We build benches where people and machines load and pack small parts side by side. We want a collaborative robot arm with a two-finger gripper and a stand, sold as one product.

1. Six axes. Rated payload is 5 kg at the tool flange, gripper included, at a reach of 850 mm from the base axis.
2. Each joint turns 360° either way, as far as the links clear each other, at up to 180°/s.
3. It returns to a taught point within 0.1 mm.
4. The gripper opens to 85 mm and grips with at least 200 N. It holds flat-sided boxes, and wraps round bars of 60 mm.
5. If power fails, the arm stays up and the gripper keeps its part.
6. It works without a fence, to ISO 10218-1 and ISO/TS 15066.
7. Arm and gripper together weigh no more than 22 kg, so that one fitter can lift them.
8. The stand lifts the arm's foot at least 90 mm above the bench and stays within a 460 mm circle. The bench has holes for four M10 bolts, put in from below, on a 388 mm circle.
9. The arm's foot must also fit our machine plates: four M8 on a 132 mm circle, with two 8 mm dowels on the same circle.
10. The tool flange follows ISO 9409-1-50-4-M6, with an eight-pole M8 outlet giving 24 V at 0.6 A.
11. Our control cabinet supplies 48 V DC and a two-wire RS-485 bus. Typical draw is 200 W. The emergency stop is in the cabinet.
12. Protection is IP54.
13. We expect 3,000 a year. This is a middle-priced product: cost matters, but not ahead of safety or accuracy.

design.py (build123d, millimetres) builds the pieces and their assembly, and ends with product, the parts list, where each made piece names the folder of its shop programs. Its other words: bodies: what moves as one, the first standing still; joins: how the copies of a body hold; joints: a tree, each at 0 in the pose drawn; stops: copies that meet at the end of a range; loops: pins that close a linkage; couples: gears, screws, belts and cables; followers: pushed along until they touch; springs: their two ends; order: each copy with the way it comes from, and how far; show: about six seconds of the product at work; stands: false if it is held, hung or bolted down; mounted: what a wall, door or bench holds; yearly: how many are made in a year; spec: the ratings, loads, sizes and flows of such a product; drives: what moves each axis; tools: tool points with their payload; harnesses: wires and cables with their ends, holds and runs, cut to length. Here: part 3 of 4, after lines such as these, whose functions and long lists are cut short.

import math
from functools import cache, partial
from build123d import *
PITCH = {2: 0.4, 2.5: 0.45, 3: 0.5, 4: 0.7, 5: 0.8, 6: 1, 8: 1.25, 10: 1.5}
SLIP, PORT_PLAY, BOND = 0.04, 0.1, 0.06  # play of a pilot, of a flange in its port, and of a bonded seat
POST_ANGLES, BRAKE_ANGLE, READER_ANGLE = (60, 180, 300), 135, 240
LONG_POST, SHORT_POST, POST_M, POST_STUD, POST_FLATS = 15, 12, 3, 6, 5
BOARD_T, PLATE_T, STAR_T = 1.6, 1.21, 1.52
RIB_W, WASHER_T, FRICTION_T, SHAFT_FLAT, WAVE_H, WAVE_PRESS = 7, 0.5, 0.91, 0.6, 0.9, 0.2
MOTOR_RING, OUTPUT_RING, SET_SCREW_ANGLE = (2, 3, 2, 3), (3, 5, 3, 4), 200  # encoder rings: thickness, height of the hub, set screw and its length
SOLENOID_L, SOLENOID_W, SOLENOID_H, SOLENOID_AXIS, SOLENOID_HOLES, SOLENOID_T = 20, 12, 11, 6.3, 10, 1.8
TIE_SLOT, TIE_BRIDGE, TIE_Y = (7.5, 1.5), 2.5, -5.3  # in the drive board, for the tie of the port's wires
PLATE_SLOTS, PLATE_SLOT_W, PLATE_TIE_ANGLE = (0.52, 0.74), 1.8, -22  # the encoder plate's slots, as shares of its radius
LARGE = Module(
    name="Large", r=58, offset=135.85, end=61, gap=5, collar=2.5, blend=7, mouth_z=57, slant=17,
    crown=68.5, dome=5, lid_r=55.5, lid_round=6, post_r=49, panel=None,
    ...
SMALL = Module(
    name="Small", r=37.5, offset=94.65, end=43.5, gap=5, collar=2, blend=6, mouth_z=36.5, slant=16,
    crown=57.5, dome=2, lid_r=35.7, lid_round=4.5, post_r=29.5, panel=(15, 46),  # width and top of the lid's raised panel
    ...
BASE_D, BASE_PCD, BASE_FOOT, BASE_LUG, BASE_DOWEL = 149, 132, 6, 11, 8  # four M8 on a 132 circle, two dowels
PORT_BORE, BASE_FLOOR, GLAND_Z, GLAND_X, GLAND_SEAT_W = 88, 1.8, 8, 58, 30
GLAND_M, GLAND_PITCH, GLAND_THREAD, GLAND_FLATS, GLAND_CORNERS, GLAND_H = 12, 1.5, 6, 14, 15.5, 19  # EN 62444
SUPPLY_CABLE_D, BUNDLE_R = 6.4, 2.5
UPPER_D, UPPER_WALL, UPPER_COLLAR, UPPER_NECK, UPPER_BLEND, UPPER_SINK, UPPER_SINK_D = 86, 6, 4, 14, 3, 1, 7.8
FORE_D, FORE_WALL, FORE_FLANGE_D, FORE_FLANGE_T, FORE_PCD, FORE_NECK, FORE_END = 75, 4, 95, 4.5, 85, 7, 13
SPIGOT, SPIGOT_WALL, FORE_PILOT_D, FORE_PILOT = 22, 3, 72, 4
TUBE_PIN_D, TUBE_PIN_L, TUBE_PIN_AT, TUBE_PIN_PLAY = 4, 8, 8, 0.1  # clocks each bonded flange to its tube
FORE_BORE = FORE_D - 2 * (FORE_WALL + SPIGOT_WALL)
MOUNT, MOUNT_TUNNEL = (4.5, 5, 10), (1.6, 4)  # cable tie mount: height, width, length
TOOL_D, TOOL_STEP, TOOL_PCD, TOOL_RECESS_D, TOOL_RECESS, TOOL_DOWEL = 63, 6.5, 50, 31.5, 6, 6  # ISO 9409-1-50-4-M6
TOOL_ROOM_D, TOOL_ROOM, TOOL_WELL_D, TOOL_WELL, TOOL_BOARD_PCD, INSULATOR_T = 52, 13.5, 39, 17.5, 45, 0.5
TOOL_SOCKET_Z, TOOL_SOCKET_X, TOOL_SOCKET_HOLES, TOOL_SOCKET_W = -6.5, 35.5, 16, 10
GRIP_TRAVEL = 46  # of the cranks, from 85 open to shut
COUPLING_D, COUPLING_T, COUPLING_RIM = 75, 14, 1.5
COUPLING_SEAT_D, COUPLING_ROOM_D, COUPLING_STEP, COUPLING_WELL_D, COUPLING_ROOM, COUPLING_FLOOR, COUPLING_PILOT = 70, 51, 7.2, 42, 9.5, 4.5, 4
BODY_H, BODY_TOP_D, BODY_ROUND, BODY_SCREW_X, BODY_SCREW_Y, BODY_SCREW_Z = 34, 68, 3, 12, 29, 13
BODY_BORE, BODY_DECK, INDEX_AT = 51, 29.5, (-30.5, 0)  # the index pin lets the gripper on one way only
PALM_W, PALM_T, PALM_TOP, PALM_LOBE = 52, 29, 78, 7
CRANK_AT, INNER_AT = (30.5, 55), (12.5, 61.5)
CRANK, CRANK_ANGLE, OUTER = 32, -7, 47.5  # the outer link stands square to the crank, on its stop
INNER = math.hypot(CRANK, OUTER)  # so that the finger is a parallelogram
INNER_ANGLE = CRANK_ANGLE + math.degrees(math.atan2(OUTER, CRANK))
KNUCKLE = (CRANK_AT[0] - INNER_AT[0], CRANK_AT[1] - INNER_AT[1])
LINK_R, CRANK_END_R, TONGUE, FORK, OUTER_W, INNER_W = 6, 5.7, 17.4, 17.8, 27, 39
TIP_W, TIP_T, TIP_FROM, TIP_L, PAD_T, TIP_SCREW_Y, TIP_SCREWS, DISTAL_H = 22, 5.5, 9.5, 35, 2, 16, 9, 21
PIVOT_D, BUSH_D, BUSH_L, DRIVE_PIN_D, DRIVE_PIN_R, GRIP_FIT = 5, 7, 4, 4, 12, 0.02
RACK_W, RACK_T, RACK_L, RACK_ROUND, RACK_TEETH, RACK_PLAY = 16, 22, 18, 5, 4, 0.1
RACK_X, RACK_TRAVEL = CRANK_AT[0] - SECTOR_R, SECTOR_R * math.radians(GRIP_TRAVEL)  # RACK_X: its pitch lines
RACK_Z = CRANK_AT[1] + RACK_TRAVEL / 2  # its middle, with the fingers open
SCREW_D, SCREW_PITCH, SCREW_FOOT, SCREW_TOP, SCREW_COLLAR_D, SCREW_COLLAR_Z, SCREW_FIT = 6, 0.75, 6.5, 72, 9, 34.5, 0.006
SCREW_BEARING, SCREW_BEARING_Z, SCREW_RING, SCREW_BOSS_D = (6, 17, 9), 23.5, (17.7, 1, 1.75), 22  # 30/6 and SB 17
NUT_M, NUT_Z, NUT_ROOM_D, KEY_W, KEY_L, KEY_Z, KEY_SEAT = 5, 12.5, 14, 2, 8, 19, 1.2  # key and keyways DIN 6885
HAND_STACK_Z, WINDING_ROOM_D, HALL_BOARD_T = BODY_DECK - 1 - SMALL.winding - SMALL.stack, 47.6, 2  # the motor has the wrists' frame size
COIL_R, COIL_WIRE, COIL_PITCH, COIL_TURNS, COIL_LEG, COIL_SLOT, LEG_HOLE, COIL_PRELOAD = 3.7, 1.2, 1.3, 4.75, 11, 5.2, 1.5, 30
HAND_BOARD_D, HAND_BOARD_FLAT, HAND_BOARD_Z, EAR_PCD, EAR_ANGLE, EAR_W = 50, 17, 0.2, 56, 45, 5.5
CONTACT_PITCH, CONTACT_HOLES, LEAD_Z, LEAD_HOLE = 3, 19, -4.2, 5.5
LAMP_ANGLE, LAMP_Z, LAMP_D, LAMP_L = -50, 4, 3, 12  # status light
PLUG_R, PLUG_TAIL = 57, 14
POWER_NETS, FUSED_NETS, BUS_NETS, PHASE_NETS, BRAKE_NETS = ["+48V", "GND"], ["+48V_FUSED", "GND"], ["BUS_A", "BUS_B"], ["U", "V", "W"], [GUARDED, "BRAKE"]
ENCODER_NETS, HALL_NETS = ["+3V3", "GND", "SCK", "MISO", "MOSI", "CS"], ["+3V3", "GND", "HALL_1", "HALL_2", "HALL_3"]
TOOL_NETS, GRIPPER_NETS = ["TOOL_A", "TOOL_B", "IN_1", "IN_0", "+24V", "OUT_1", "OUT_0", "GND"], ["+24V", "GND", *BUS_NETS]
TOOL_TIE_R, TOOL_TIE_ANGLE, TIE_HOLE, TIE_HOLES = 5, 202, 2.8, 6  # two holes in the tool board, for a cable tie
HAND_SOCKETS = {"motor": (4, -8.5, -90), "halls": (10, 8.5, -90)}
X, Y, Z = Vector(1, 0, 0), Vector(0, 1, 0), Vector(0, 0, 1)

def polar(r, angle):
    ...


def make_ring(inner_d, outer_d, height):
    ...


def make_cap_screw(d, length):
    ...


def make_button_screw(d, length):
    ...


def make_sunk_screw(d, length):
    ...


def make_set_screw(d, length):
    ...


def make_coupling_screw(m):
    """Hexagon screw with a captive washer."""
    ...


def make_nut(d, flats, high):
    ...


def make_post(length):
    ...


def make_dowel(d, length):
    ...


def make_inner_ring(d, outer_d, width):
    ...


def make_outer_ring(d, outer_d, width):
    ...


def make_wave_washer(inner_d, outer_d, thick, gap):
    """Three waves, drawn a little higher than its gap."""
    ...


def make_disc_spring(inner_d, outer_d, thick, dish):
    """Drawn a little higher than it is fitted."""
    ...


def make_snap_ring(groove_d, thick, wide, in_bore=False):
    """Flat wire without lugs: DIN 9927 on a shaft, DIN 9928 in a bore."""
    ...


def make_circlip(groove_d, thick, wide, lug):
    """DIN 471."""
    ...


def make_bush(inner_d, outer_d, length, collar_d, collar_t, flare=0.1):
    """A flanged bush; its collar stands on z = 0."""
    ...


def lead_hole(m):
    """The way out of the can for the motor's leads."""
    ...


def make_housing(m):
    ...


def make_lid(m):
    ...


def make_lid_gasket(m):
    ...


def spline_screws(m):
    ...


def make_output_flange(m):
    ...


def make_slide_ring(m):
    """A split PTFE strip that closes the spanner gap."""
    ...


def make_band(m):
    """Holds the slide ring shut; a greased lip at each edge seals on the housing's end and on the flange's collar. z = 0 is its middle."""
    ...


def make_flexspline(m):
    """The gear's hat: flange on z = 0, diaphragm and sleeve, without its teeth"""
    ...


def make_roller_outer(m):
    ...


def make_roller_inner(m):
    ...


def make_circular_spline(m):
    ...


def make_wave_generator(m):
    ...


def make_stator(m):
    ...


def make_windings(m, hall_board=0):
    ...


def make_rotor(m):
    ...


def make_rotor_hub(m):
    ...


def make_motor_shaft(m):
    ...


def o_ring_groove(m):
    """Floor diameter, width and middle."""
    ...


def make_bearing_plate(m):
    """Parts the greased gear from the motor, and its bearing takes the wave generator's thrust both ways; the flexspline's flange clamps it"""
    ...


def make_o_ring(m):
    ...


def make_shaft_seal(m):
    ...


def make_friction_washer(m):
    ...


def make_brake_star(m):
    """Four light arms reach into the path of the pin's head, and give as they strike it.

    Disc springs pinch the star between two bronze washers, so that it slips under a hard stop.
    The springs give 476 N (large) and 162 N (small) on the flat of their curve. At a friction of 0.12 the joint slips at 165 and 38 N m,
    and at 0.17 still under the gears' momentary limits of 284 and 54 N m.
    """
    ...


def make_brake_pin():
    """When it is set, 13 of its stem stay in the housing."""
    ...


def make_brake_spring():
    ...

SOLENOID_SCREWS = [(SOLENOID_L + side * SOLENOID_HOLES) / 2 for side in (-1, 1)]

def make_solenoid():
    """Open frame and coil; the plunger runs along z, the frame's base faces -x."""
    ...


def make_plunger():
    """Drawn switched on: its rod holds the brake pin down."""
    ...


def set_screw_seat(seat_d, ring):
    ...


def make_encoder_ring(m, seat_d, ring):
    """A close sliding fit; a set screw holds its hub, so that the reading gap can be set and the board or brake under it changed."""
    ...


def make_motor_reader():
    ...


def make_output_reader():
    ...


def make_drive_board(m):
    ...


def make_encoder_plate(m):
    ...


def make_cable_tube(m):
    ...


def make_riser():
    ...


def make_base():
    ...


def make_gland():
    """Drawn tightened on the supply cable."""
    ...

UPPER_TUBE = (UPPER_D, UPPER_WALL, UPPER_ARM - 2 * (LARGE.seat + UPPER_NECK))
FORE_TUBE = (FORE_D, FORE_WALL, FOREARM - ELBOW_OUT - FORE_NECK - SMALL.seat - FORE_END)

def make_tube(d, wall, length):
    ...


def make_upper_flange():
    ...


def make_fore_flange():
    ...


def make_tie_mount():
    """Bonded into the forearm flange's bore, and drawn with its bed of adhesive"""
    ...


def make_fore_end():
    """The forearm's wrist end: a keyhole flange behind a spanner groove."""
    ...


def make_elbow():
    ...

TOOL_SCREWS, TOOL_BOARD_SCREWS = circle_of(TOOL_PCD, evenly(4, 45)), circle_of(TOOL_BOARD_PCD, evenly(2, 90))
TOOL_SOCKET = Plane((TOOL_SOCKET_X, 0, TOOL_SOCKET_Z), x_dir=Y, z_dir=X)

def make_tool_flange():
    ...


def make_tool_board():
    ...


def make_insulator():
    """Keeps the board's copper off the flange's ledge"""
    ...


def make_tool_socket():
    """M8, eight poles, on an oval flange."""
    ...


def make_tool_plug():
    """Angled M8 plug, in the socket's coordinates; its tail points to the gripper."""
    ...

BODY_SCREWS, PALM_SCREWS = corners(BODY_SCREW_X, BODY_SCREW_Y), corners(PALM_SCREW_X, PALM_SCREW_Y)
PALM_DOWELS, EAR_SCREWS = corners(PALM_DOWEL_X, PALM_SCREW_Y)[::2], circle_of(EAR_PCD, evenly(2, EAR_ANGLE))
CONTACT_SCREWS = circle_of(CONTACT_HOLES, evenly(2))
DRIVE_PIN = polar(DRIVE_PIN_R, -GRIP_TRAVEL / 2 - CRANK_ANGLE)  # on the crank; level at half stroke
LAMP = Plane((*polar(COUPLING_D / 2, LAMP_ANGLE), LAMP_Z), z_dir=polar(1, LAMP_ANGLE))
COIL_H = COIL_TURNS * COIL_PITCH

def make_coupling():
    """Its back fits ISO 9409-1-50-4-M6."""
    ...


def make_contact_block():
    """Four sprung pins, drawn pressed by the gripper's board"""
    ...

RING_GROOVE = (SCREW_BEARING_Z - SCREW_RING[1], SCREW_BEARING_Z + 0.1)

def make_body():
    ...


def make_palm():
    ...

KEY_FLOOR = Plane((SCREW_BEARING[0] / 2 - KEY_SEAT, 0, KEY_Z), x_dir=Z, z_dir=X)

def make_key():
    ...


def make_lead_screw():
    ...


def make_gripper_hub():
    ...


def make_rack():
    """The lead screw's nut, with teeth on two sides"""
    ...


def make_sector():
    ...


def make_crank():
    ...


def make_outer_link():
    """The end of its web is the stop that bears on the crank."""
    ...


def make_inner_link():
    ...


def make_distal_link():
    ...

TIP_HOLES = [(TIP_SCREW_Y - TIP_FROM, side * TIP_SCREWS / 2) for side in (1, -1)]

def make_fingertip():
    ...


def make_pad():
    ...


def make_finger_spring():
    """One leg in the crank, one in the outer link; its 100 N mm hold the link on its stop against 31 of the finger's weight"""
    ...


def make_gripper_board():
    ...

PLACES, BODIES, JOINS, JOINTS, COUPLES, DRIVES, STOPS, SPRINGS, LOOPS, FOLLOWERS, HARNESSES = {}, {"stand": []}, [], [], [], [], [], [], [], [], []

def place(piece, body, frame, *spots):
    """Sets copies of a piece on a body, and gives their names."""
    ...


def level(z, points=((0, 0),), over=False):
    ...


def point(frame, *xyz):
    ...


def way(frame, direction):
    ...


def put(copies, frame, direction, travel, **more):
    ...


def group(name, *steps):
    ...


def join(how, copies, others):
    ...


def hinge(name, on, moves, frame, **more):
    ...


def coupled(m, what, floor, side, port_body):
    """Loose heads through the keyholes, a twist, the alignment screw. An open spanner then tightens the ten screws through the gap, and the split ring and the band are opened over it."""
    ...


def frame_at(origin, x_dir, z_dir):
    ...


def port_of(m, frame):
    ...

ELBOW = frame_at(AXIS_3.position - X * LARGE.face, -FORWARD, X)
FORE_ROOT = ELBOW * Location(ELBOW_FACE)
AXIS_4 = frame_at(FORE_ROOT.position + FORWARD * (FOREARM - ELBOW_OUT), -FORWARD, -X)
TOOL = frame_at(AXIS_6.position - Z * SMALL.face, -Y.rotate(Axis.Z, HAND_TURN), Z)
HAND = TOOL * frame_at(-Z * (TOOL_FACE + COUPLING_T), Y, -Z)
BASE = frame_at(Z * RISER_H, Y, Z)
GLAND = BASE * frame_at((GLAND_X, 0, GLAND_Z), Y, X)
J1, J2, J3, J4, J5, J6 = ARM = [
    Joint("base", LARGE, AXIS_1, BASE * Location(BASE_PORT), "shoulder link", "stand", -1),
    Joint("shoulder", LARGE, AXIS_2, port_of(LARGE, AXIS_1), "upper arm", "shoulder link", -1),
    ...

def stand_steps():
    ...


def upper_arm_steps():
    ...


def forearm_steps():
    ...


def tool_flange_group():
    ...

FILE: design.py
def finger(side, turn):
    """A five-bar finger; gives its steps of assembly."""
    plane = HAND * Rot(0, 0, turn) * Location(Plane.XZ)
    a, d = plane * Location((*CRANK_AT, 0), CRANK_ANGLE), plane * Location((*INNER_AT, 0), INNER_ANGLE)
    b, e = a * Location((CRANK, 0, 0), 90), d * Location((INNER, 0, 0), -INNER_ANGLE)
    c, tip_at = e * Pos(*KNUCKLE), e * frame_at((0, TIP_FROM, 0), Y, -X)
    crank_b, outer_b, inner_b, tip_b = (f"{side} {link}" for link in ("crank", "outer link", "inner link", "fingertip"))
    sector = place("Gear sector", crank_b, plane, Location((*CRANK_AT, 0), 180 - GRIP_TRAVEL / 2))
    crank, outer, inner, distal = place("Crank", crank_b, a), place("Outer link", outer_b, b), place("Inner link", inner_b, d), place("Distal link", tip_b, e)
    tip, pad = place("Fingertip", tip_b, tip_at), place("Finger pad", tip_b, tip_at, *level(TIP_T))
    screws = place("Fingertip screw", tip_b, tip_at, *level(-LINK_R, TIP_HOLES, True))
    spring = place("Finger spring", crank_b, a, Pos(CRANK, 0))
    join("glue", pad, tip)

    def bushed(holder, body, width, *pivots):
        both = [place("Pivot bush", body, Pos(), *[p * Pos(0, 0, z) for p in pivots]) for z in (width / 2 - BUSH_L, -width / 2)]
        join("press", both[0] + both[1], holder)
        return put(both[0], plane, Z, 10), put(both[1], plane, -Z, 10)

    def pinned(piece, holder, body, pivot, z, direction=Z):
        pin = place(piece, body, pivot, *level(z))
        join("press", pin, holder)
        return put(pin, plane, direction, 45)

    hinge(crank_b, "hand", crank_b, a, range=[0, GRIP_TRAVEL])
    hinge(f"{side} curl", crank_b, outer_b, b, range=[-30, 0], after={"right crank": 30})  # the work stops the inner link, and the tip curls up to 47 degrees round it
    hinge(inner_b, "hand", inner_b, d)
    hinge(tip_b, inner_b, tip_b, e)
    LOOPS.append({"between": [tip_b, outer_b], "at": point(c), "axis": way(c, Z)})
    STOPS.append({"joint": f"{side} curl", "at": 0, "between": outer + crank})
    FOLLOWERS.append({"joint": f"{side} curl", "between": outer + crank, "toward": 1})
    SPRINGS.append({"copy": spring[0], "from": [crank_b, point(a, CRANK - COIL_LEG, COIL_R, COIL_H / 2)], "to": [outer_b, point(b, COIL_LEG, COIL_R, -COIL_H / 2)]})
    return [
        *bushed(["Palm-1"], "hand", PALM_T, a),
        {"put": sector, "path": [way(plane, move) for move in (3.5 * X, -6.5 * Y, 40 * X)]},
        put(crank, a, X, 30), pinned("Crank pin", crank, crank_b, a, -14), pinned("Drive pin", crank, crank_b, a * Pos(*DRIVE_PIN), -8), put(spring, a, X, 25),
        group(outer_b, {"put": outer}, *bushed(outer, outer_b, OUTER_W, b, c)), put([f"@{outer_b}"], b, X, 25), pinned("Pivot pin", crank, crank_b, b, -13),
        group(inner_b, {"put": inner}, *bushed(inner, inner_b, INNER_W, d), *bushed(inner, inner_b, OUTER_W, e)), put([f"@{inner_b}"], plane, Y, 40),
        pinned("Stub pin", ["Palm-1"], "hand", d, INNER_W / 2 - 10), pinned("Stub pin", ["Palm-1"], "hand", d, -INNER_W / 2, -Z),
        group(tip_b, {"put": distal}, put(tip, tip_at, Z, 10), put(screws, tip_at, -Z, 20), put(pad, tip_at, Z, 10)), put([f"@{tip_b}"], plane, Y, 30),
        pinned("Pivot pin", distal, tip_b, c, -13), pinned("Pivot pin", distal, tip_b, e, -13),
    ]


def gripper_steps():
    fixed, spinning = lambda piece, *spots: place(piece, "hand", HAND, *spots), lambda piece, *spots: place(piece, "lead screw", HAND, *spots)
    body, palm, coupling, rack = fixed("Gripper body"), fixed("Palm"), fixed("Coupling"), place("Rack nut", "rack", HAND, *level(RACK_Z))
    screw, hub, magnets = spinning("Lead screw"), spinning("Gripper rotor hub"), spinning("Gripper rotor", *level(HAND_STACK_Z))
    stator, windings = fixed("Gripper stator", *level(HAND_STACK_Z)), fixed("Gripper stator windings", *level(HAND_STACK_Z))
    bearing = fixed("Screw bearing outer ring", *level(SCREW_BEARING_Z)) + spinning("Screw bearing inner ring", *level(SCREW_BEARING_Z))
    dowels, index, key = fixed("Palm dowel", *level(BODY_H - 4, PALM_DOWELS)), fixed("Index pin", *level(-4, [INDEX_AT])), fixed("Tool dowel", Pos(0, TOOL_PCD / 2, -COUPLING_T - 6))
    grommet, plug = fixed("Cable grommet", frame_at((0, COUPLING_D / 2, LEAD_Z), X, Y)), place("Gripper plug", "hand", TOOL, Location(TOOL_SOCKET))
    lamp = fixed("Light pipe", Location(LAMP.offset(-LAMP_L)))
    join("press", bearing[1:] + dowels + lamp + index + key + grommet, screw + body * 3 + coupling * 3)
    join("glue", stator + magnets, body + hub)
    hinge("lead screw", "hand", "lead screw", HAND * Pos(0, 0, SCREW_BEARING_Z + SCREW_BEARING[2] / 2))
    JOINTS.append({"name": "rack", "type": "slide", "on": "hand", "moves": "rack", "at": point(HAND, 0, 0, RACK_Z), "axis": way(HAND, Z), "range": [-RACK_TRAVEL, 0]})
    STOPS.extend([{"joint": "rack", "at": 0, "between": rack + palm}, {"joint": "rack", "at": -RACK_TRAVEL, "between": ["Finger pad-1", "Finger pad-2"]}])
    COUPLES.append({"follows": "rack", "drive": "right crank", "ratio": -RACK_TRAVEL / GRIP_TRAVEL, "between": rack + ["Gear sector-1"]})
    COUPLES.append({"follows": "left crank", "drive": "rack", "ratio": -GRIP_TRAVEL / RACK_TRAVEL, "between": ["Gear sector-2"] + rack})
    COUPLES.append({"follows": "lead screw", "drive": "rack", "ratio": -360 / SCREW_PITCH, "between": screw + rack})
    DRIVES.append({"joint": "right crank", "by": stator + magnets, "rated": 6, "peak": 27, "speed": 80})  # for both cranks, through a screw of 27%: 235 N at the pads
    below, above = lambda copies, travel=50: put(copies, HAND, -Z, travel), lambda copies: put(copies, HAND, Z, 50)
    return [
        group(
            "coupling", {"put": coupling}, below(key), above(index), put(grommet, HAND, Y, 15),
            above(fixed("Contact block", *level(-COUPLING_ROOM))), above(fixed("Socket screw", *level(2 - COUPLING_ROOM, CONTACT_SCREWS))),
        ),
        above(["@coupling"]), above(fixed("Coupling bolt", *level(COUPLING_FLOOR - COUPLING_T, TOOL_SCREWS))), put(plug, TOOL, X, 20),
        group(
            "gripper", {"put": palm}, below(rack), *finger("right", 0), *finger("left", 180),
            group(
                "gripper body", {"put": body}, above(dowels), put(lamp, HAND * Location(LAMP), Z, 20),
                group("spindle", {"put": screw}, below(bearing), put(spinning("Rotor key", Location(KEY_FLOOR)), HAND, X, 5)), below(["@spindle"], 80),
                below(fixed("Screw snap ring", *level(RING_GROOVE[0]))), below(stator + windings),
            ),
            below(["@gripper body"]), below(fixed("Palm screw", *level(BODY_DECK, PALM_SCREWS, True))),  # the screw is turned into the rack as the body goes on
            group("gripper rotor", {"put": hub}, above(magnets)), below(["@gripper rotor"]), below(spinning("Rotor nut", *level(NUT_Z, over=True))),
            below(fixed("Gripper board", *level(HAND_BOARD_Z))), below(fixed("Socket screw", *level(HAND_BOARD_Z, EAR_SCREWS, True))),
        ),
        above(["@gripper"]), above(fixed("Gripper screw", *level(BODY_SCREW_Z, BODY_SCREWS))),
    ]


ORDER = [
    *stand_steps(),
    J1.built(), *coupled(LARGE, "@base module", J1.floor, 1, J1.output),
    J2.built(False), *coupled(LARGE, "@shoulder module", J2.floor, 1, J2.output),
    *upper_arm_steps(), *forearm_steps(),
    J5.built(), *coupled(SMALL, "@wrist 2 module", J4.floor, -1, J4.output),
    J6.built(), *coupled(SMALL, "@wrist 3 module", J5.floor, -1, J5.output),
    tool_flange_group(), *coupled(SMALL, "@tool flange", J6.floor, -1, J6.output),
    *[step for j in ARM for step in j.closing], *gripper_steps(),
]


# ======== Wiring
# Rails. 48 V comes from the control box through the supply cable: 4.2 A in use, 12 A for moments. It goes from board to board, and so does
# the RS-485 bus. Each drive board makes its own 12 V (gate drivers and brake, 0.6 A) and 3.3 V (controllers and encoders, 0.15 A). The tool
# board makes 24 V (0.6 A, 1 A for moments) for the tool socket, and the gripper's board makes 12 V and 3.3 V from that.
# Bus. It ends in 120 ohm in the control box and on the tool board.
# Fuses. 6.3 A time-lag in the control box, for the AWG18 and AWG20 wires as far as wrist 1; 3.15 A time-lag at each wrist's outlet, for the
# AWG22 wires; 1 A on the tool board. The absorber for braking energy is in the control box.
# Motors. Each joint's motor hangs by three leads on the bridge of its drive board (J5): 9 A to hold the full load and 14 A at peak in a large
# joint, 1.5 and 3 A in a small one. The gripper's hangs on the gripper board (J1): up to 1.5 A while it moves, which is 0.5 A from the rail.
# A full grip is 6 to 7 A for 0.2 s in a standing motor: 17 W, or 0.75 A from the rail. Then the lead screw holds.
# Brakes. Each solenoid has a low-side switch (J6) and holds its pin down only while it has current: 0.5 A for 0.2 s to pull in, then
# pulsed at 35% to hold, which is 0.6 W.
# Sensors. The motor encoder's head is soldered under the drive board; the output encoder's has an SPI lead (J7); the gripper's Hall sensors
# go to J2 of its board. There are no fans.
# Stop. The stop button and its contactors are in the control box, which is left out. The drives brake to rest, the pins are set, and after
# 0.5 s the 48 V is cut (category 1). On each drive board a second processor switches off gate drivers and solenoid when the control box's
# permit stays away or the motor runs too fast, whatever the first one does, and even while the motors feed the rail.
POWER, BUS = "power", "bus"
ONWARD_NETS = [f"{FUSED_NETS[0]}>{POWER_NETS[0]}", "GND"]  # from a wrist's fuse to the next one's rail
HEAVY, MEDIUM, LIGHT = "AWG18 silicone", "AWG20 silicone", "AWG22 silicone"
CUT_LENGTHS = {  # power and bus as far as the first hold; the bundle from hold to hold; power and bus from the last hold
    "supply": ((45, 80), (250,), ()), "shoulder": ((45, 80), (245,), (45, 38)), "upper arm": ((65, 38), (285,), (65, 38)), "forearm": ((45, 80), (285, 270), (120, 110)),
    "wrist 2": ((31, 55), (180,), (40, 33)), "wrist 3": ((31, 55), (180,), (40, 33)), "tool": ((31, 55), (170,), (9, 10)),
}
COLOURS = ["white", "brown", "green", "yellow", "grey", "pink", "blue", "red"]


def led(frame, *points):
    return [point(frame, *p) for p in points]


def plug(j, socket, **more):
    return {"board": j.board[0], "ref": f"J{list(j.m.sockets).index(socket) + 1}", **more}


def end_on(copy, by, frame, at, out, row, **more):
    return {"on": copy, "by": by, "at": point(frame, *at), "out": way(frame, out), "row": way(frame, row), **more}


def harness(name, after, start, length, points, end, nets, size, colours, amps):
    wires = [[net, f"a.{k}", f"b.{k}", f"{size} {colour}", amps] for k, (net, colour) in enumerate(zip(nets, colours), 1)]
    HARNESSES.append({"name": name, "after": after, "ends": {"a": start, "b": end}, "runs": [["a", length, *points, "b"]], "wires": wires})


def joint_leads(j):
    m, top, (_, motor_y, _), brake, reader = j.m, j.m.board_z + BOARD_T, j.m.sockets["motor"], j.frame * Rot(0, 0, BRAKE_ANGLE), j.frame * Rot(0, 0, READER_ANGLE)
    _, y, z = lead_hole(m).origin
    windings, rise = end_on(j.windings[0], "lead", j.frame, (math.sqrt((m.stator_d / 2 - 2.2) ** 2 - y**2), y, z), X, Y, pitch=1.7), m.r - 6
    up = led(j.frame, (m.can_r, y, z), (rise + 2, y, z + 7), (rise + 1, motor_y, top - 5), (rise - 1, motor_y, top + 1.5))
    harness(f"{j.name} motor", f"@{j.name} board", windings, m.leads[0], up, plug(j, "motor", by="screw", out=way(j.frame, X)), PHASE_NETS, f"AWG{m.lead_gauge} PTFE", ["red", "white", "black"], m.motor_amps)
    coil, (x, y, _) = end_on(j.solenoid[0], "lead", brake, (m.pin_r, -4, m.solenoid_z + SOLENOID_L - 3), -Y, X, pitch=1), m.sockets["brake"]
    over = [point(brake, m.pin_r, -9.5, top + 11), point(j.frame, x - 2, y, top + 13.5)]
    harness(f"{j.name} solenoid", f"@{j.name} plate", coil, m.leads[1], over, plug(j, "brake"), BRAKE_NETS, "AWG30 PTFE", ["blue", "blue"], 0.16)
    head, (x, y, _) = end_on(j.reader[0], "JST SH 6", reader, (m.read_r + 6.5, 0, m.plate_z + PLATE_T + 2.5), X, Y), m.sockets["encoder"]
    harness(f"{j.name} encoder", f"@{j.name} plate", head, m.leads[2], led(j.frame, (x, y, m.plate_z + 2)), plug(j, "encoder"), ENCODER_NETS, "AWG30 PTFE", COLOURS, 0.05)


def hold(name, frame, at, along, **by):
    return name, {**by, "at": point(frame, *at), "along": way(frame, along)}


def plate_rim(j):
    """Where the encoder plate takes its tie: the frame, the radius between its outer slot and its edge, and the height."""
    return j.frame * Rot(0, 0, PLATE_TIE_ANGLE), ((1 + PLATE_SLOTS[1]) * j.m.disc_r + PLATE_SLOT_W / 2) / 2, j.m.plate_z + PLATE_T


def outlet(j, pair):
    """A plug, and the way from it to the plate's tie. The power housing passes no cable tube, and neither passes the gland: these go on afterwards."""
    spot, rim, top = plate_rim(j)
    over = [(6, -50, 9), (2, -25, 5)] if pair == POWER else [(4, -125, 8), (-2, -95, 9), (-3, -60, 6), (-1.5, -30, 3)]
    return plug(j, f"tube {pair}", fitted_in_place=pair == POWER or j is J1), led(spot, *[(*polar(rim + out, angle), top + up) for out, angle, up in over])


def down_tube(j):
    """From a tie round the encoder plate's rim, up in a loop, and down through the hollow joint, where the bundle twists."""
    m, (spot, rim, top), arch = j.m, plate_rim(j), j.m.crown - j.m.dome - 4.5
    loop = [(*polar(share * rim, angle), z) for share, angle, z in ((1.15, 28, top + 5), (1.1, 60, arch - 4), (0.5, 75, arch))]
    return [hold("plate", spot, (rim, 0, top + BUNDLE_R), Y, tie=j.plate[0]), *led(spot, *loop, *[(0, 0, z) for z in (m.tube_top + 6, m.tube_top, 0, -m.face / 2, -m.face)])]


def up_port(j):
    """From the middle of the port, clear of the brake star, and aslant through a tie on the board's flat."""
    m, rise = j.m, (j.m.board_flat + j.m.r) / 2 + 1.5
    tie = hold("board", j.frame, (m.board_flat + BUNDLE_R, TIE_Y, m.board_z + BOARD_T / 2), (Z - Y).normalized(), tie=j.board[0])
    return [*led(j.frame, (rise + 1, 0, 3), (rise, TIE_Y + 5, m.star_z + 3)), tie]

def inlet(j, pair):
    """A plug, and the way from it to the board's flat."""
    m, (x, y, _), top = j.m, j.m.sockets[f"port {pair}"], j.m.board_z + BOARD_T
    over = [((m.board_flat + x) / 2 + 2, y + 3, top + 24), (m.board_flat + 3, TIE_Y - 5, top + 17)] if pair == POWER else [(x + 4, y, top + 12), (m.board_flat, TIE_Y - 3, top + 9)]
    return plug(j, f"port {pair}", keyed="label"), led(j.frame, *over)


def open_inlet(j, pair):
    """A plug, and the way from it straight out through the port, clear of the brake star."""
    x, y, _ = j.m.sockets[f"port {pair}"]
    return plug(j, f"port {pair}", keyed="label"), led(j.frame, (x + 7, y + 4, j.m.board_z + 24), (j.m.r - 3, y / 2, j.m.board_z + 13)) if pair == POWER else []


def forearm_inlet(pair):
    end, over = inlet(J4, pair)
    return end, over + led(J4.frame, *[(SMALL.board_flat + out, TIE_Y + aside + 4 * (pair == BUS), z) for out, aside, z in ((3, -2, SMALL.board_z), (7, 2, SMALL.star_z + 3), (8, 3, 3))])


def tool_inlet(pair):
    """The PH plug has contacts for AWG22."""
    return {"board": "Tool board-1", "after": "Tool board-1", **({"ref": "J1", "mm2": 0.34} if pair == POWER else {"ref": "J2"})}, []


def taped(flange, frame, tube, z):
    """Wires that lie still are taped into a tube's flanges before it goes on the arm."""
    return hold(flange, frame, (tube[0] / 2 - tube[1] - SPIGOT_WALL - BUNDLE_R, 0, z), Z, by="tape", on=flange, after=flange)


def cores(wire, amps, nets=POWER_NETS):
    """Pair, pin, net, size, colour and current: red and black for 48 V, white and blue for the bus."""
    both = (POWER, nets, wire, ("red", "black"), amps), (BUS, BUS_NETS, "AWG26 silicone", ("white", "blue"), 0.05)
    return [(pair, k + 1, names[k], size, colours[k], load) for pair, names, size, colours, load in both for k in range(2)]


def bundle(name, after, start, route, end=None):
    """Two twisted pairs, laid up as one quad between the first hold and the last, so that no twist or pull reaches a plug."""
    first, middle, last = CUT_LENGTHS[name]
    holds, lengths, trunk, ends = dict(stop for stop in route if isinstance(stop, tuple)), list(middle), [], {}
    for stop in route:
        trunk += [stop[0], *([lengths.pop(0)] if lengths else [])] if isinstance(stop, tuple) else [stop]
    runs = [trunk]
    for side, plugs, cuts, held in (("a", start, first, list(holds)[0]), ("b", end, last, list(holds)[-1])):
        for pair, cut in zip((POWER, BUS), cuts):
            ends[f"{pair} {side}"], over = plugs(pair)
            runs.append([f"{pair} {side}", cut, *over, held])
    return {"name": name, "after": after, "ends": ends, "holds": holds, "runs": [{"via": run, "cover": "twisted"} for run in runs]}


def link(name, after, start, route, end, *power):
    wires = [[net, f"{pair} a.{pin}", f"{pair} b.{pin}", f"{size} {colour}", amps] for pair, pin, net, size, colour, amps in cores(*power)]
    HARNESSES.append({**bundle(name, after, start, route, end), "wires": wires})


def supply_cable():
    """Its jacket ends inside the base, and its cores go on up the first joint; outside, it is drawn only as far as the riser's top."""
    loom = bundle("supply", "@base module", partial(outlet, J1), [*down_tube(J1), *led(BASE, (8, 0, BASE_FLOOR + 4), (25, 0, GLAND_Z - 1)), "strip"])
    loom["ends"]["box"] = {"by": "open", "at": point(GLAND, 0, 0, 70), "out": way(GLAND, -Z)}
    loom["ends"]["strip"] = {"by": "strip", "at": point(GLAND, 0, 0, -20), "along": way(GLAND, -Z)}
    loom["holds"].update([hold("gland", GLAND, (0, 0, 10), Z, by="Cable gland-1")])
    loom["runs"].append(["box", 60, "gland", 30, "strip"])
    wires, inside = [], []
    for k, (pair, pin, net, size, colour, amps) in enumerate(cores(HEAVY, 4.2), 1):
        inside.append([net, str(k), str(k), colour + " 0.14 mm2" * (pair == BUS), amps])
        wires.append([net, f"strip.{k}", f"{pair} a.{pin}", f"{size} {colour}", amps])
    HARNESSES.append({**loom, "wires": wires, "cables": [{"kind": "4x0.82 screened cable", "d": SUPPLY_CABLE_D, "from": "box", "to": "strip", "cores": inside}]})


for joint in ARM:
    joint_leads(joint)
supply_cable()
link("shoulder", "@shoulder module", partial(outlet, J2), down_tube(J2) + up_port(J1), partial(inlet, J1), HEAVY, 4)
UPPER_WAY = [taped(f"Upper arm flange-{k}", port_of(LARGE, j.frame), UPPER_TUBE, UPPER_NECK) for k, j in enumerate((J2, J3), 1)]
link("upper arm", "@elbow module", partial(open_inlet, J2), UPPER_WAY, partial(open_inlet, J3), HEAVY, 3)
FORE_WAY = [
    point(ELBOW, -6, 0, -15), hold("mount", FORE_ROOT, (FORE_BORE / 2 - MOUNT[0] - BUNDLE_R, 0, FORE_NECK), Z, tie="Tie mount-1", after="Tie mount-1"),
    taped("Forearm end-1", port_of(SMALL, AXIS_4) * Rot(0, 0, 180), FORE_TUBE, FORE_END + SPIGOT - 5),
]
link("forearm", "@wrist 1 module", partial(outlet, J3), down_tube(J3) + FORE_WAY, forearm_inlet, MEDIUM, 2)
for inner, outer, amps in ((J4, J5, 1.5), (J5, J6, 1)):
    link(outer.name, f"@{outer.name} module", partial(outlet, inner), down_tube(inner) + up_port(outer), partial(inlet, outer), LIGHT, amps, ONWARD_NETS)
# Plugged and tied on the open tool flange, and drawn up through wrist 3 as that goes on
TOOL_TIE = hold("board", TOOL * Rot(0, 0, TOOL_TIE_ANGLE), (TOOL_TIE_R, 0, INSULATOR_T + BOARD_T + BUNDLE_R - TOOL_ROOM), X, tie="Tool board-1", after="Tool board-1")
link("tool", "@tool flange", partial(outlet, J6), [*down_tube(J6), TOOL_TIE], tool_inlet, LIGHT, 0.5, FUSED_NETS)
harness(
    "tool socket", "Tool socket-1", end_on("Tool socket-1", "lead", TOOL * Location(TOOL_SOCKET), (0, 0, -7), -Z, X, pitch=0.7), 17, [],
    {"board": "Tool board-1", "ref": "J3", "fitted_in_place": True}, TOOL_NETS, "AWG28 PTFE", COLOURS, 0.6,
)
for name, socket, length, nets, gauge, amps in (("motor", {"ref": "J1", "by": "screw", "out": way(HAND, X)}, 21, PHASE_NETS, 20, 1.5), ("halls", {"ref": "J2"}, 15, HALL_NETS, 30, 0.02)):
    y = HAND_SOCKETS[name][1]
    windings = end_on("Gripper stator windings-1", "lead", HAND, (HAND_BOARD_FLAT + 3, 0.7 * y, HAND_STACK_Z - SMALL.winding - HALL_BOARD_T), -Z, Y, pitch=1.5 if gauge < 30 else 0.8)
    harness(f"gripper {name}", "Gripper board-1", windings, length, led(HAND, (HAND_BOARD_FLAT + 3, 0.8 * y, -2)), {"board": "Gripper board-1", **socket}, nets, f"AWG{gauge} PTFE", COLOURS, amps)
HARNESSES.append({
    "name": "gripper cable", "after": "Gripper plug-1",
    "ends": {
        "a": end_on("Tool socket-1", "M8 8", TOOL, (PLUG_R, 0, TOOL_SOCKET_Z - PLUG_TAIL), -Z, Y, drawn="Gripper plug-1"),
        "b": end_on("Contact block-1", "solder", HAND, (0, 3, LEAD_Z), Y, -X, pitch=CONTACT_PITCH),
    },
    "holds": {"grommet": {"by": "Cable grommet-1", "at": point(HAND, 0, COUPLING_D / 2 - 2.5, LEAD_Z), "along": way(HAND, Y)}},
    "runs": [["a", 32, "grommet", 31, "b"]],
    "cables": [{
        "kind": "4x0.14 cable", "d": 3.9, "from": "a", "to": "b",
        "cores": [[net, str(pin), str(k), colour, amps] for k, (net, pin, colour, amps) in enumerate(zip(("+24V", "GND", "TOOL_A>BUS_A", "TOOL_B>BUS_B"), (5, 8, 1, 2), ("grey", "red", "white", "brown"), (0.6, 0.6, 0.05, 0.05)), 1)],
    }],
})


if __name__ == "__main__":
    assembly = Compound(children=[
        *[at * make_riser() for at in PLACES["Riser"]],  # Riser
        *[at * make_base() for at in PLACES["Base"]],  # Base
        *[at * make_dowel(BASE_DOWEL, 16) for at in PLACES["Base dowel"]],  # Base dowel
        *[at * make_cap_screw(8, 25) for at in PLACES["Base bolt"]],  # Base bolt
        *[at * make_gland() for at in PLACES["Cable gland"]],  # Cable gland
        *[at * make_dowel(TUBE_PIN_D, TUBE_PIN_L) for at in PLACES["Tube pin"]],  # Tube pin
        *[at * make_tube(*UPPER_TUBE) for at in PLACES["Upper arm tube"]],  # Upper arm tube
        *[at * make_upper_flange() for at in PLACES["Upper arm flange"]],  # Upper arm flange
        *[at * make_cap_screw(4, 16) for at in PLACES["Upper arm screw"]],  # Upper arm screw
        *[at * make_elbow() for at in PLACES["Elbow piece"]],  # Elbow piece
        *[at * make_fore_flange() for at in PLACES["Forearm flange"]],  # Forearm flange
        *[at * make_tie_mount() for at in PLACES["Tie mount"]],  # Tie mount
        *[at * make_tube(*FORE_TUBE) for at in PLACES["Forearm tube"]],  # Forearm tube
        *[at * make_fore_end() for at in PLACES["Forearm end"]],  # Forearm end
        *[at * make_cap_screw(4, 12) for at in PLACES["Forearm screw"]],  # Forearm screw
        *[at * make_housing(LARGE) for at in PLACES["Large housing"]],  # Large housing
        *[at * make_lid(LARGE) for at in PLACES["Large lid"]],  # Large lid
        *[at * make_lid_gasket(LARGE) for at in PLACES["Large lid gasket"]],  # Large lid gasket
        *[at * make_output_flange(LARGE) for at in PLACES["Large output flange"]],  # Large output flange
        *[at * make_slide_ring(LARGE) for at in PLACES["Large slide ring"]],  # Large slide ring
        *[at * make_band(LARGE) for at in PLACES["Large band"]],  # Large band
        *[at * make_flexspline(LARGE) for at in PLACES["Large flexspline"]],  # Large flexspline
        *[at * make_roller_outer(LARGE) for at in PLACES["Large crossed roller outer ring"]],  # Large crossed roller outer ring
        *[at * make_roller_inner(LARGE) for at in PLACES["Large crossed roller inner ring"]],  # Large crossed roller inner ring
        *[at * make_circular_spline(LARGE) for at in PLACES["Large circular spline"]],  # Large circular spline
        *[at * make_wave_generator(LARGE) for at in PLACES["Large wave generator"]],  # Large wave generator
        *[at * make_stator(LARGE) for at in PLACES["Large stator"]],  # Large stator
        *[at * make_windings(LARGE) for at in PLACES["Large stator windings"]],  # Large stator windings
        *[at * make_rotor(LARGE) for at in PLACES["Large rotor"]],  # Large rotor
        *[at * make_rotor_hub(LARGE) for at in PLACES["Large rotor hub"]],  # Large rotor hub
        *[at * make_motor_shaft(LARGE) for at in PLACES["Large motor shaft"]],  # Large motor shaft
        *[at * make_inner_ring(*LARGE.bearing) for at in PLACES["Large bearing inner ring"]],  # Large bearing inner ring
        *[at * make_outer_ring(*LARGE.bearing) for at in PLACES["Large bearing outer ring"]],  # Large bearing outer ring
        *[at * make_wave_washer(*LARGE.preload) for at in PLACES["Large preload wave washer"]],  # Large preload wave washer
        *[at * make_bearing_plate(LARGE) for at in PLACES["Large bearing plate"]],  # Large bearing plate
        *[at * make_shaft_seal(LARGE) for at in PLACES["Large shaft seal"]],  # Large shaft seal
        *[at * make_o_ring(LARGE) for at in PLACES["Large O-ring"]],  # Large O-ring
        *[at * make_friction_washer(LARGE) for at in PLACES["Large friction washer"]],  # Large friction washer
        *[at * make_brake_star(LARGE) for at in PLACES["Large brake star"]],  # Large brake star
        *[at * make_disc_spring(*LARGE.pinch) for at in PLACES["Large disc spring"]],  # Large disc spring
        *[at * make_circlip(*LARGE.clip) for at in PLACES["Large circlip"]],  # Large circlip
        *[at * make_encoder_ring(LARGE, LARGE.brake_d, MOTOR_RING) for at in PLACES["Large motor encoder ring"]],  # Large motor encoder ring
        *[at * make_encoder_ring(LARGE, LARGE.tube_d, OUTPUT_RING) for at in PLACES["Large output encoder ring"]],  # Large output encoder ring
        *[at * make_snap_ring(*LARGE.shaft_ring) for at in PLACES["Large shaft snap ring"]],  # Large shaft snap ring
        *[at * make_snap_ring(*LARGE.bore_ring, True) for at in PLACES["Large bore snap ring"]],  # Large bore snap ring
        *[at * make_drive_board(LARGE) for at in PLACES["Large drive board"]],  # Large drive board
        *[at * make_encoder_plate(LARGE) for at in PLACES["Large encoder plate"]],  # Large encoder plate
        *[at * make_cable_tube(LARGE) for at in PLACES["Large cable tube"]],  # Large cable tube
        *[at * make_bush(LARGE.tube_d + SLIP, LARGE.tube_d + 2 - BOND, 2, LARGE.tube_d + 4, 0.6) for at in PLACES["Large tube bush"]],  # Large tube bush
        *[at * make_bush(LARGE.tube_bore - 1.2, LARGE.tube_bore - BOND, 4, LARGE.tube_d, 1, 0.8) for at in PLACES["Large grommet"]],  # Large grommet
        *[at * make_cap_screw(LARGE.screw, LARGE.gear_l) for at in PLACES["Large gear screw"]],  # Large gear screw
        *[at * make_sunk_screw(LARGE.screw, LARGE.spline_l) for at in PLACES["Large flange screw"]],  # Large flange screw
        *[at * make_coupling_screw(LARGE) for at in PLACES["Large coupling screw"]],  # Large coupling screw
        *[at * make_button_screw(LARGE.align, LARGE.align_l) for at in PLACES["Large alignment screw"]],  # Large alignment screw
        *[at * make_housing(SMALL) for at in PLACES["Small housing"]],  # Small housing
        *[at * make_lid(SMALL) for at in PLACES["Small lid"]],  # Small lid
        *[at * make_lid_gasket(SMALL) for at in PLACES["Small lid gasket"]],  # Small lid gasket
        *[at * make_output_flange(SMALL) for at in PLACES["Small output flange"]],  # Small output flange
        *[at * make_slide_ring(SMALL) for at in PLACES["Small slide ring"]],  # Small slide ring
        *[at * make_band(SMALL) for at in PLACES["Small band"]],  # Small band
        *[at * make_flexspline(SMALL) for at in PLACES["Small flexspline"]],  # Small flexspline
        *[at * make_roller_outer(SMALL) for at in PLACES["Small crossed roller outer ring"]],  # Small crossed roller outer ring
        *[at * make_roller_inner(SMALL) for at in PLACES["Small crossed roller inner ring"]],  # Small crossed roller inner ring
        *[at * make_circular_spline(SMALL) for at in PLACES["Small circular spline"]],  # Small circular spline
        *[at * make_wave_generator(SMALL) for at in PLACES["Small wave generator"]],  # Small wave generator
        *[at * make_stator(SMALL) for at in PLACES["Small stator"]],  # Small stator
        *[at * make_windings(SMALL) for at in PLACES["Small stator windings"]],  # Small stator windings
        *[at * make_rotor(SMALL) for at in PLACES["Small rotor"]],  # Small rotor
        *[at * make_rotor_hub(SMALL) for at in PLACES["Small rotor hub"]],  # Small rotor hub
        *[at * make_motor_shaft(SMALL) for at in PLACES["Small motor shaft"]],  # Small motor shaft
        *[at * make_inner_ring(*SMALL.bearing) for at in PLACES["Small bearing inner ring"]],  # Small bearing inner ring
        *[at * make_outer_ring(*SMALL.bearing) for at in PLACES["Small bearing outer ring"]],  # Small bearing outer ring
        *[at * make_wave_washer(*SMALL.preload) for at in PLACES["Small preload wave washer"]],  # Small preload wave washer
        *[at * make_bearing_plate(SMALL) for at in PLACES["Small bearing plate"]],  # Small bearing plate
        *[at * make_shaft_seal(SMALL) for at in PLACES["Small shaft seal"]],  # Small shaft seal
        *[at * make_o_ring(SMALL) for at in PLACES["Small O-ring"]],  # Small O-ring
        *[at * make_friction_washer(SMALL) for at in PLACES["Small friction washer"]],  # Small friction washer
        *[at * make_brake_star(SMALL) for at in PLACES["Small brake star"]],  # Small brake star
        *[at * make_disc_spring(*SMALL.pinch) for at in PLACES["Small disc spring"]],  # Small disc spring
        *[at * make_circlip(*SMALL.clip) for at in PLACES["Small circlip"]],  # Small circlip
        *[at * make_encoder_ring(SMALL, SMALL.brake_d, MOTOR_RING) for at in PLACES["Small motor encoder ring"]],  # Small motor encoder ring
        *[at * make_encoder_ring(SMALL, SMALL.tube_d, OUTPUT_RING) for at in PLACES["Small output encoder ring"]],  # Small output encoder ring
        *[at * make_snap_ring(*SMALL.shaft_ring) for at in PLACES["Small shaft snap ring"]],  # Small shaft snap ring
        *[at * make_snap_ring(*SMALL.bore_ring, True) for at in PLACES["Small bore snap ring"]],  # Small bore snap ring
        *[at * make_drive_board(SMALL) for at in PLACES["Small drive board"]],  # Small drive board
        *[at * make_encoder_plate(SMALL) for at in PLACES["Small encoder plate"]],  # Small encoder plate
        *[at * make_cable_tube(SMALL) for at in PLACES["Small cable tube"]],  # Small cable tube
        *[at * make_bush(SMALL.tube_d + SLIP, SMALL.tube_d + 2 - BOND, 2, SMALL.tube_d + 4, 0.6) for at in PLACES["Small tube bush"]],  # Small tube bush
        *[at * make_bush(SMALL.tube_bore - 1.2, SMALL.tube_bore - BOND, 4, SMALL.tube_d, 1, 0.8) for at in PLACES["Small grommet"]],  # Small grommet
        *[at * make_cap_screw(SMALL.screw, SMALL.gear_l) for at in PLACES["Small gear screw"]],  # Small gear screw
        *[at * make_sunk_screw(SMALL.screw, SMALL.spline_l) for at in PLACES["Small flange screw"]],  # Small flange screw
        *[at * make_coupling_screw(SMALL) for at in PLACES["Small coupling screw"]],  # Small coupling screw
        *[at * make_button_screw(SMALL.align, SMALL.align_l) for at in PLACES["Small alignment screw"]],  # Small alignment screw
        *[at * make_brake_pin() for at in PLACES["Brake pin"]],  # Brake pin
        *[at * make_brake_spring() for at in PLACES["Brake spring"]],  # Brake spring
        *[at * make_solenoid() for at in PLACES["Solenoid"]],  # Solenoid
        *[at * make_plunger() for at in PLACES["Solenoid plunger"]],  # Solenoid plunger
        *[at * make_motor_reader() for at in PLACES["Motor encoder reader"]],  # Motor encoder reader
        *[at * make_output_reader() for at in PLACES["Output encoder reader"]],  # Output encoder reader
        *[at * make_set_screw(*OUTPUT_RING[2:]) for at in PLACES["Encoder set screw"]],  # Encoder set screw
        *[at * make_set_screw(*MOTOR_RING[2:]) for at in PLACES["Motor encoder set screw"]],  # Motor encoder set screw
        *[at * make_cap_screw(2, 3) for at in PLACES["Plate screw"]],  # Plate screw
        *[at * make_post(LONG_POST) for at in PLACES["Long post"]],  # Long post
        *[at * make_post(SHORT_POST) for at in PLACES["Short post"]],  # Short post
        *[at * make_button_screw(3, 6) for at in PLACES["Lid screw"]],  # Lid screw
        *[at * make_tool_flange() for at in PLACES["Tool flange"]],  # Tool flange
        *[at * make_tool_board() for at in PLACES["Tool board"]],  # Tool board
        *[at * make_insulator() for at in PLACES["Tool board insulator"]],  # Tool board insulator
        *[at * make_button_screw(2.5, 6) for at in PLACES["Tool board screw"]],  # Tool board screw
        *[at * make_tool_socket() for at in PLACES["Tool socket"]],  # Tool socket
        *[at * make_cap_screw(2, 5) for at in PLACES["Socket screw"]],  # Socket screw
        *[at * make_tool_plug() for at in PLACES["Gripper plug"]],  # Gripper plug
        *[at * make_coupling() for at in PLACES["Coupling"]],  # Coupling
        *[at * make_cap_screw(6, 12) for at in PLACES["Coupling bolt"]],  # Coupling bolt
        *[at * make_dowel(TOOL_DOWEL, 10) for at in PLACES["Tool dowel"]],  # Tool dowel
        *[at * make_bush(3.9, LEAD_HOLE + 0.1, 6, 7.5, 1) for at in PLACES["Cable grommet"]],  # Cable grommet
        *[at * make_contact_block() for at in PLACES["Contact block"]],  # Contact block
        *[at * make_body() for at in PLACES["Gripper body"]],  # Gripper body
        *[at * make_dowel(LAMP_D + 0.04, LAMP_L) for at in PLACES["Light pipe"]],  # Light pipe
        *[at * make_cap_screw(4, 20) for at in PLACES["Gripper screw"]],  # Gripper screw
        *[at * make_gripper_board() for at in PLACES["Gripper board"]],  # Gripper board
        *[at * make_stator(SMALL) for at in PLACES["Gripper stator"]],  # Gripper stator
        *[at * make_windings(SMALL, HALL_BOARD_T) for at in PLACES["Gripper stator windings"]],  # Gripper stator windings
        *[at * make_rotor(SMALL) for at in PLACES["Gripper rotor"]],  # Gripper rotor
        *[at * make_gripper_hub() for at in PLACES["Gripper rotor hub"]],  # Gripper rotor hub
        *[at * make_key() for at in PLACES["Rotor key"]],  # Rotor key
        *[at * make_nut(NUT_M, 8, 4.7) for at in PLACES["Rotor nut"]],  # Rotor nut
        *[at * make_palm() for at in PLACES["Palm"]],  # Palm
        *[at * make_cap_screw(3, 10) for at in PLACES["Palm screw"]],  # Palm screw
        *[at * make_dowel(3, 8) for at in PLACES["Palm dowel"]],  # Palm dowel
        *[at * make_dowel(3, 8) for at in PLACES["Index pin"]],  # Index pin
        *[at * make_lead_screw() for at in PLACES["Lead screw"]],  # Lead screw
        *[at * make_inner_ring(*SCREW_BEARING) for at in PLACES["Screw bearing inner ring"]],  # Screw bearing inner ring
        *[at * make_outer_ring(*SCREW_BEARING) for at in PLACES["Screw bearing outer ring"]],  # Screw bearing outer ring
        *[at * make_snap_ring(*SCREW_RING, True) for at in PLACES["Screw snap ring"]],  # Screw snap ring
        *[at * make_rack() for at in PLACES["Rack nut"]],  # Rack nut
        *[at * make_sector() for at in PLACES["Gear sector"]],  # Gear sector
        *[at * make_crank() for at in PLACES["Crank"]],  # Crank
        *[at * make_outer_link() for at in PLACES["Outer link"]],  # Outer link
        *[at * make_inner_link() for at in PLACES["Inner link"]],  # Inner link
        *[at * make_distal_link() for at in PLACES["Distal link"]],  # Distal link
        *[at * make_fingertip() for at in PLACES["Fingertip"]],  # Fingertip
        *[at * make_pad() for at in PLACES["Finger pad"]],  # Finger pad
        *[at * make_button_screw(3, 10) for at in PLACES["Fingertip screw"]],  # Fingertip screw
        *[at * make_finger_spring() for at in PLACES["Finger spring"]],  # Finger spring
        *[at * make_ring(PIVOT_D + 0.05, BUSH_D + 0.03, BUSH_L) for at in PLACES["Pivot bush"]],  # Pivot bush
        *[at * make_dowel(PIVOT_D, 28) for at in PLACES["Crank pin"]],  # Crank pin
        *[at * make_dowel(PIVOT_D, 26) for at in PLACES["Pivot pin"]],  # Pivot pin
        *[at * make_dowel(PIVOT_D, 10) for at in PLACES["Stub pin"]],  # Stub pin
        *[at * make_dowel(DRIVE_PIN_D, 16) for at in PLACES["Drive pin"]],  # Drive pin
    ])


# ======== Product
GREY, BLUE, BRIGHT, BLACK = "#b4b4b2 paint", "#b3d0e6 plastic", "aluminium", "#1c1c1e anodised aluminium"
ALUMINIUM = "aluminium 6061-T6"


def made(name, material, finish, **more):
    return name, {"folder": name.lower().replace(" ", "_"), "material": material, "finish": finish, **more}


def bought(name, what, material=None, finish=None, grams=None, **more):
    return name, {"bought": what, **{key: value for key, value in (("material", material), ("finish", finish), ("grams", grams)) if value}, **more}


def thread(male, d, start, end, pitch=None):
    return {"male": male, "d": d, "pitch": pitch or PITCH[d], "from": list(start), "to": list(end)}


def post(name, length):
    threads = [thread(True, POST_M, (0, 0, 0), (0, 0, -POST_STUD)), thread(False, POST_M, (0, 0, length), (0, 0, length - POST_STUD - 1))]
    return bought(name, f"male-female hexagon standoff M3 x {length} + {POST_STUD}, {POST_FLATS} across flats", "brass", "nickel", round(0.18 * length, 1), threads=threads)


def snap_ring(name, kind, sizes, grams):
    return bought(name, "flat wire snap ring {}, groove {:g}, {:g} thick, {:g} wide".format(kind, *sizes), "spring steel", "blackened steel", grams, flexible=True)


def hub_thread(seat_d, ring):
    seat = set_screw_seat(seat_d, ring)
    return [thread(False, ring[2], seat.origin, seat.offset(-ring[3]).origin)]


def module_pieces(m):
    n, pick = m.name + " ", lambda large, small: large if m is LARGE else small
    gear = f"strain wave reducer, hollow hat unit {m.size} with crossed roller bearing, 100 to 1, {pick(67, 7.8)} N m rated, {pick(157, 28)} N m peak"
    motor = f"frameless torque motor {m.stator_d} x {m.stack}, bore {m.rotor_bore}, {pick(2.4, 0.42)} N m, wound for 48 V and 3100 rpm"
    wave = "wave spring washer {:g} x {:g} x {:g}, at a height of {:g} giving {} N".format(*m.preload, pick(60, 30))
    disc = "ball bearing disc spring {1:g} x {0:g} x {2:g}, dished {3:g}, {4} N at three quarters of its travel".format(*m.pinch, pick(119, 81))
    return [
        made(n + "housing", "aluminium A380", GREY, inside="aluminium"),
        made(n + "lid", "PC-ABS", BLUE),
        made(n + "lid gasket", "foam", "light grey rubber"),
        made(n + "output flange", "aluminium 7075-T6", BRIGHT),
        made(n + "slide ring", "PTFE", "light grey plastic", flexible=True),
        made(n + "band", "rubber NBR", "black rubber"),
        made(n + "rotor hub", "steel C45", "steel"),
        made(n + "motor shaft", "steel C45", "steel"),
        made(n + "bearing plate", ALUMINIUM, BRIGHT),
        made(n + "brake star", "spring steel", "steel"),
        made(n + "friction washer", "phosphor bronze", "bronze"),
        made(n + "drive board", "FR4", "#1a3f8f plastic"),
        made(n + "encoder plate", "stainless steel 304", "stainless steel"),
        made(n + "cable tube", "stainless steel 304", "stainless steel"),
        bought(n + "flexspline", gear, "alloy steel", "steel", pick(125, 40)),
        bought(n + "crossed roller outer ring", gear, "bearing steel", "blackened steel", pick(540, 145)),
        bought(n + "crossed roller inner ring", gear, "bearing steel", "steel", pick(440, 115), threads=[thread(False, m.screw, (*p, 0), (*p, 2.5 * m.screw)) for p in spline_screws(m)]),
        bought(n + "circular spline", gear, "ductile iron", "steel", pick(145, 42)),
        bought(n + "wave generator", gear, "bearing steel", "steel", pick(150, 34)),
        bought(n + "stator", motor + ", stator", "laminated silicon steel", "steel", pick(290, 69)),
        bought(n + "stator windings", motor + ", stator", "copper, potted", "copper", pick(170, 43)),
        bought(n + "rotor", motor + ", rotor", "steel ring with neodymium magnets", "nickel", pick(191, 49)),
        bought(n + "bearing inner ring", f"BEARING {m.bearing_name}"),
        bought(n + "bearing outer ring", f"BEARING {m.bearing_name}"),
        bought(n + "preload wave washer", wave, "spring steel", "steel", pick(0.7, 0.4), flexible=True),
        bought(n + "shaft seal", "rotary shaft seal {} x {} x {}, nbr".format(m.shaft_d, *m.seal), "rubber NBR", "black rubber", pick(3, 1)),
        bought(n + "O-ring", f"ORING {o_ring_groove(m)[0]:g}x{m.cord:g}"),
        snap_ring(n + "shaft snap ring", f"SW {m.shaft_d}", m.shaft_ring, pick(1.3, 0.8)),
        snap_ring(n + "bore snap ring", f"SB {m.bearing_d}", m.bore_ring, pick(2.8, 0.9)),
        bought(n + "disc spring", disc, "spring steel", "blackened steel", pick(2.1, 0.9), flexible=True),
        bought(n + "circlip", f"shaft circlip DIN 471 {m.brake_d} x {m.clip[1]}, groove {m.clip[0]} x {m.clip[1] + 0.1:g}", "spring steel", "blackened steel", pick(1.5, 0.65), flexible=True),
        bought(n + "motor encoder ring", f"magnetic encoder ring {m.encoder_d} on a hub, bore {m.brake_d}, incremental", "stainless steel 430", "blackened steel", pick(19, 11), threads=hub_thread(m.brake_d, MOTOR_RING)),
        bought(n + "output encoder ring", f"magnetic encoder ring {m.encoder_d} on a hub, bore {m.tube_d}, absolute", "stainless steel 430", "blackened steel", pick(33, 19), threads=hub_thread(m.tube_d, OUTPUT_RING)),
        bought(n + "tube bush", f"flanged polymer plain bearing {m.tube_d} x {m.tube_d + 2} x 2, bore E10", "PA6", "dark grey plastic", 0.2),
        bought(n + "grommet", f"wire protection bush for a bore of {m.tube_bore:g}", "PA6", "black plastic", 0.2),
        bought(n + "gear screw", f"ISO4762 M{m.screw}x{m.gear_l}"),
        bought(n + "flange screw", f"ISO10642 M{m.screw}x{m.spline_l}"),
        bought(n + "coupling screw", f"hexagon screw with captive washer ISO 10644 M{m.screw} x {m.coupling_l}, 10.9", "alloy steel", "zinc steel", pick(2.6, 1.1), threads=[thread(True, m.screw, (0, 0, 0), (0, 0, WASHER_T - m.coupling_l))]),
        bought(n + "alignment screw", f"ISO7380 M{m.align}x{m.align_l}"),
    ]


GRIPPER_MOTOR = "frameless torque motor 50 x 14, bore 26, 0.42 N m, Hall sensors, wound for 24 V and 2700 rpm"
SOLENOID = "push solenoid 12 V, 6 W pulsed, conical pole, 0.9 N at 3 mm, frame 20 x 12 x 11, stroke 4"
ARM_GRAMS, GRIPPER_GRAMS, RISER_GRAMS = 18400, 900, 7000  # the riser's mass is an estimate

product = {
    "name": "Six-axis collaborative arm with two-finger gripper",
    "yearly": 3000,
    "pieces": dict([  # screws and posts go in with medium threadlocker; gears, lead screw, rack, brake washers and the bands' lips are greased
        made("Riser", "aluminium A356", "#c4c4c0 paint"),
        made("Base", ALUMINIUM, BRIGHT),
        *[made(name, ALUMINIUM, BRIGHT) for name in ("Upper arm tube", "Upper arm flange", "Forearm flange", "Forearm tube", "Forearm end")],
        made("Elbow piece", "aluminium A356", GREY),
        bought("Base dowel", "ISO2338 8x16"), bought("Tube pin", "ISO2338 4x8"),
        *[bought(name, f"ISO4762 {size}", finish="zinc steel") for name, size in (("Base bolt", "M8x25"), ("Upper arm screw", "M4x16"), ("Forearm screw", "M4x12"))],
        bought("Cable gland", f"brass cable gland M12 x 1.5, cable 3 to 6.5 mm, IP68, {GLAND_CORNERS} across corners", "brass", "nickel", 12, threads=[thread(True, GLAND_M, (0, 0, 0), (0, 0, -GLAND_THREAD), GLAND_PITCH)]),
        bought("Tie mount", "glue-on cable tie mount 10 x 5", "nylon", "black plastic", 0.3),
        *module_pieces(LARGE), *module_pieces(SMALL),
        made("Brake pin", "tool steel O1", "steel"),
        made("Brake spring", "spring steel", "steel"),
        bought("Solenoid", SOLENOID, "zinc steel", "#2a4fb0 plastic", 10, threads=[thread(False, 2, (-SOLENOID_AXIS, 0, z), (SOLENOID_T - SOLENOID_AXIS, 0, z)) for z in SOLENOID_SCREWS]),
        bought("Solenoid plunger", SOLENOID, "nickel-plated steel", "steel", 2),
        bought("Motor encoder reader", "magnetic encoder read head, incremental, 3.3 V, surface mount", "epoxy", "black plastic", 0.5),

        bought("Output encoder reader", "magnetic encoder read head, absolute 18 bit, SPI, 3.3 V", "FR4", "black plastic", 1.5),
        bought("Encoder set screw", "ISO4026 M3x4"), bought("Motor encoder set screw", "ISO4026 M2x3"), bought("Plate screw", "ISO4762 M2x3"), post("Long post", LONG_POST), post("Short post", SHORT_POST),
        bought("Lid screw", "button head sealing screw M3 x 6, with a sealing coat under the head", "stainless steel", "stainless steel", 0.5, threads=[thread(True, POST_M, (0, 0, 0), (0, 0, -6))]),
        made("Tool flange", ALUMINIUM, "#303032 anodised aluminium"),
        made("Tool board", "FR4", "#1a3f8f plastic"),
        made("Tool board insulator", "PC", "black plastic"),
        bought("Tool board screw", "ISO7380 M2.5x6"), bought("Socket screw", "ISO4762 M2x5"),
        bought("Tool socket", "M8 flange connector, 8 poles, with leads, 30 V 1.5 A", "brass", "nickel", 7, threads=[thread(True, 8, (0, 0, 3), (0, 0, 11), 1)]),
        bought("Gripper plug", "M8 angled plug, 8 poles, moulded", "TPU on brass", "black plastic", 8, threads=[thread(False, 8, (0, 0, 4), (0, 0, 11), 1)]),
        made("Coupling", ALUMINIUM, BRIGHT),
        bought("Coupling bolt", "ISO4762 M6x12"), bought("Tool dowel", "ISO2338 6x10"),
        bought("Cable grommet", "rubber cable grommet for a 5.5 hole", "rubber NBR", "black rubber", 0.2),
        bought("Contact block", "spring contact block, 4 pins at 3 mm, 2 A", "PBT", "black plastic", 1.5),
        *[made(name, ALUMINIUM, BLACK) for name in ("Gripper body", "Palm", "Inner link", "Distal link", "Fingertip")],
        *[made(name, ALUMINIUM, BRIGHT) for name in ("Crank", "Outer link")],
        bought("Light pipe", "press-fit light pipe 3 x 12", "polycarbonate", "clear", 0.1),
        made("Gripper board", "FR4", "green plastic"),
        made("Lead screw", "alloy steel 42CrMo4", "steel", threads=[thread(True, SCREW_D, (0, 0, SCREW_TOP), (0, 0, SCREW_COLLAR_Z), SCREW_PITCH), thread(True, NUT_M, (0, 0, SCREW_FOOT), (0, 0, NUT_Z))]),
        made("Rack nut", "phosphor bronze", "bronze", threads=[thread(False, SCREW_D, (0, 0, -RACK_L / 2), (0, 0, RACK_L / 2), SCREW_PITCH)]),
        made("Gripper rotor hub", "aluminium 7075-T6", BRIGHT),
        made("Gear sector", "alloy steel 42CrMo4", "blackened steel"),
        made("Finger pad", "rubber NBR", "#d8d8d8 rubber"),
        made("Finger spring", "spring steel", "steel"),
        bought("Gripper stator", GRIPPER_MOTOR, "laminated silicon steel", "steel", 69),
        bought("Gripper stator windings", GRIPPER_MOTOR, "copper, potted", "copper", 45),
        bought("Gripper rotor", GRIPPER_MOTOR, "steel ring with neodymium magnets", "nickel", 49),
        *[bought(f"Screw bearing {ring} ring", "double row angular contact ball bearing 30/6-2RS, 6 x 17 x 9", "bearing steel", "steel", grams) for ring, grams in (("inner", 3), ("outer", 7))],
        snap_ring("Screw snap ring", "SB 17", SCREW_RING, 0.6),
        bought("Rotor key", "parallel key DIN6885 A 2 x 2 x 8, steel C45", "steel C45", "steel", 0.24),
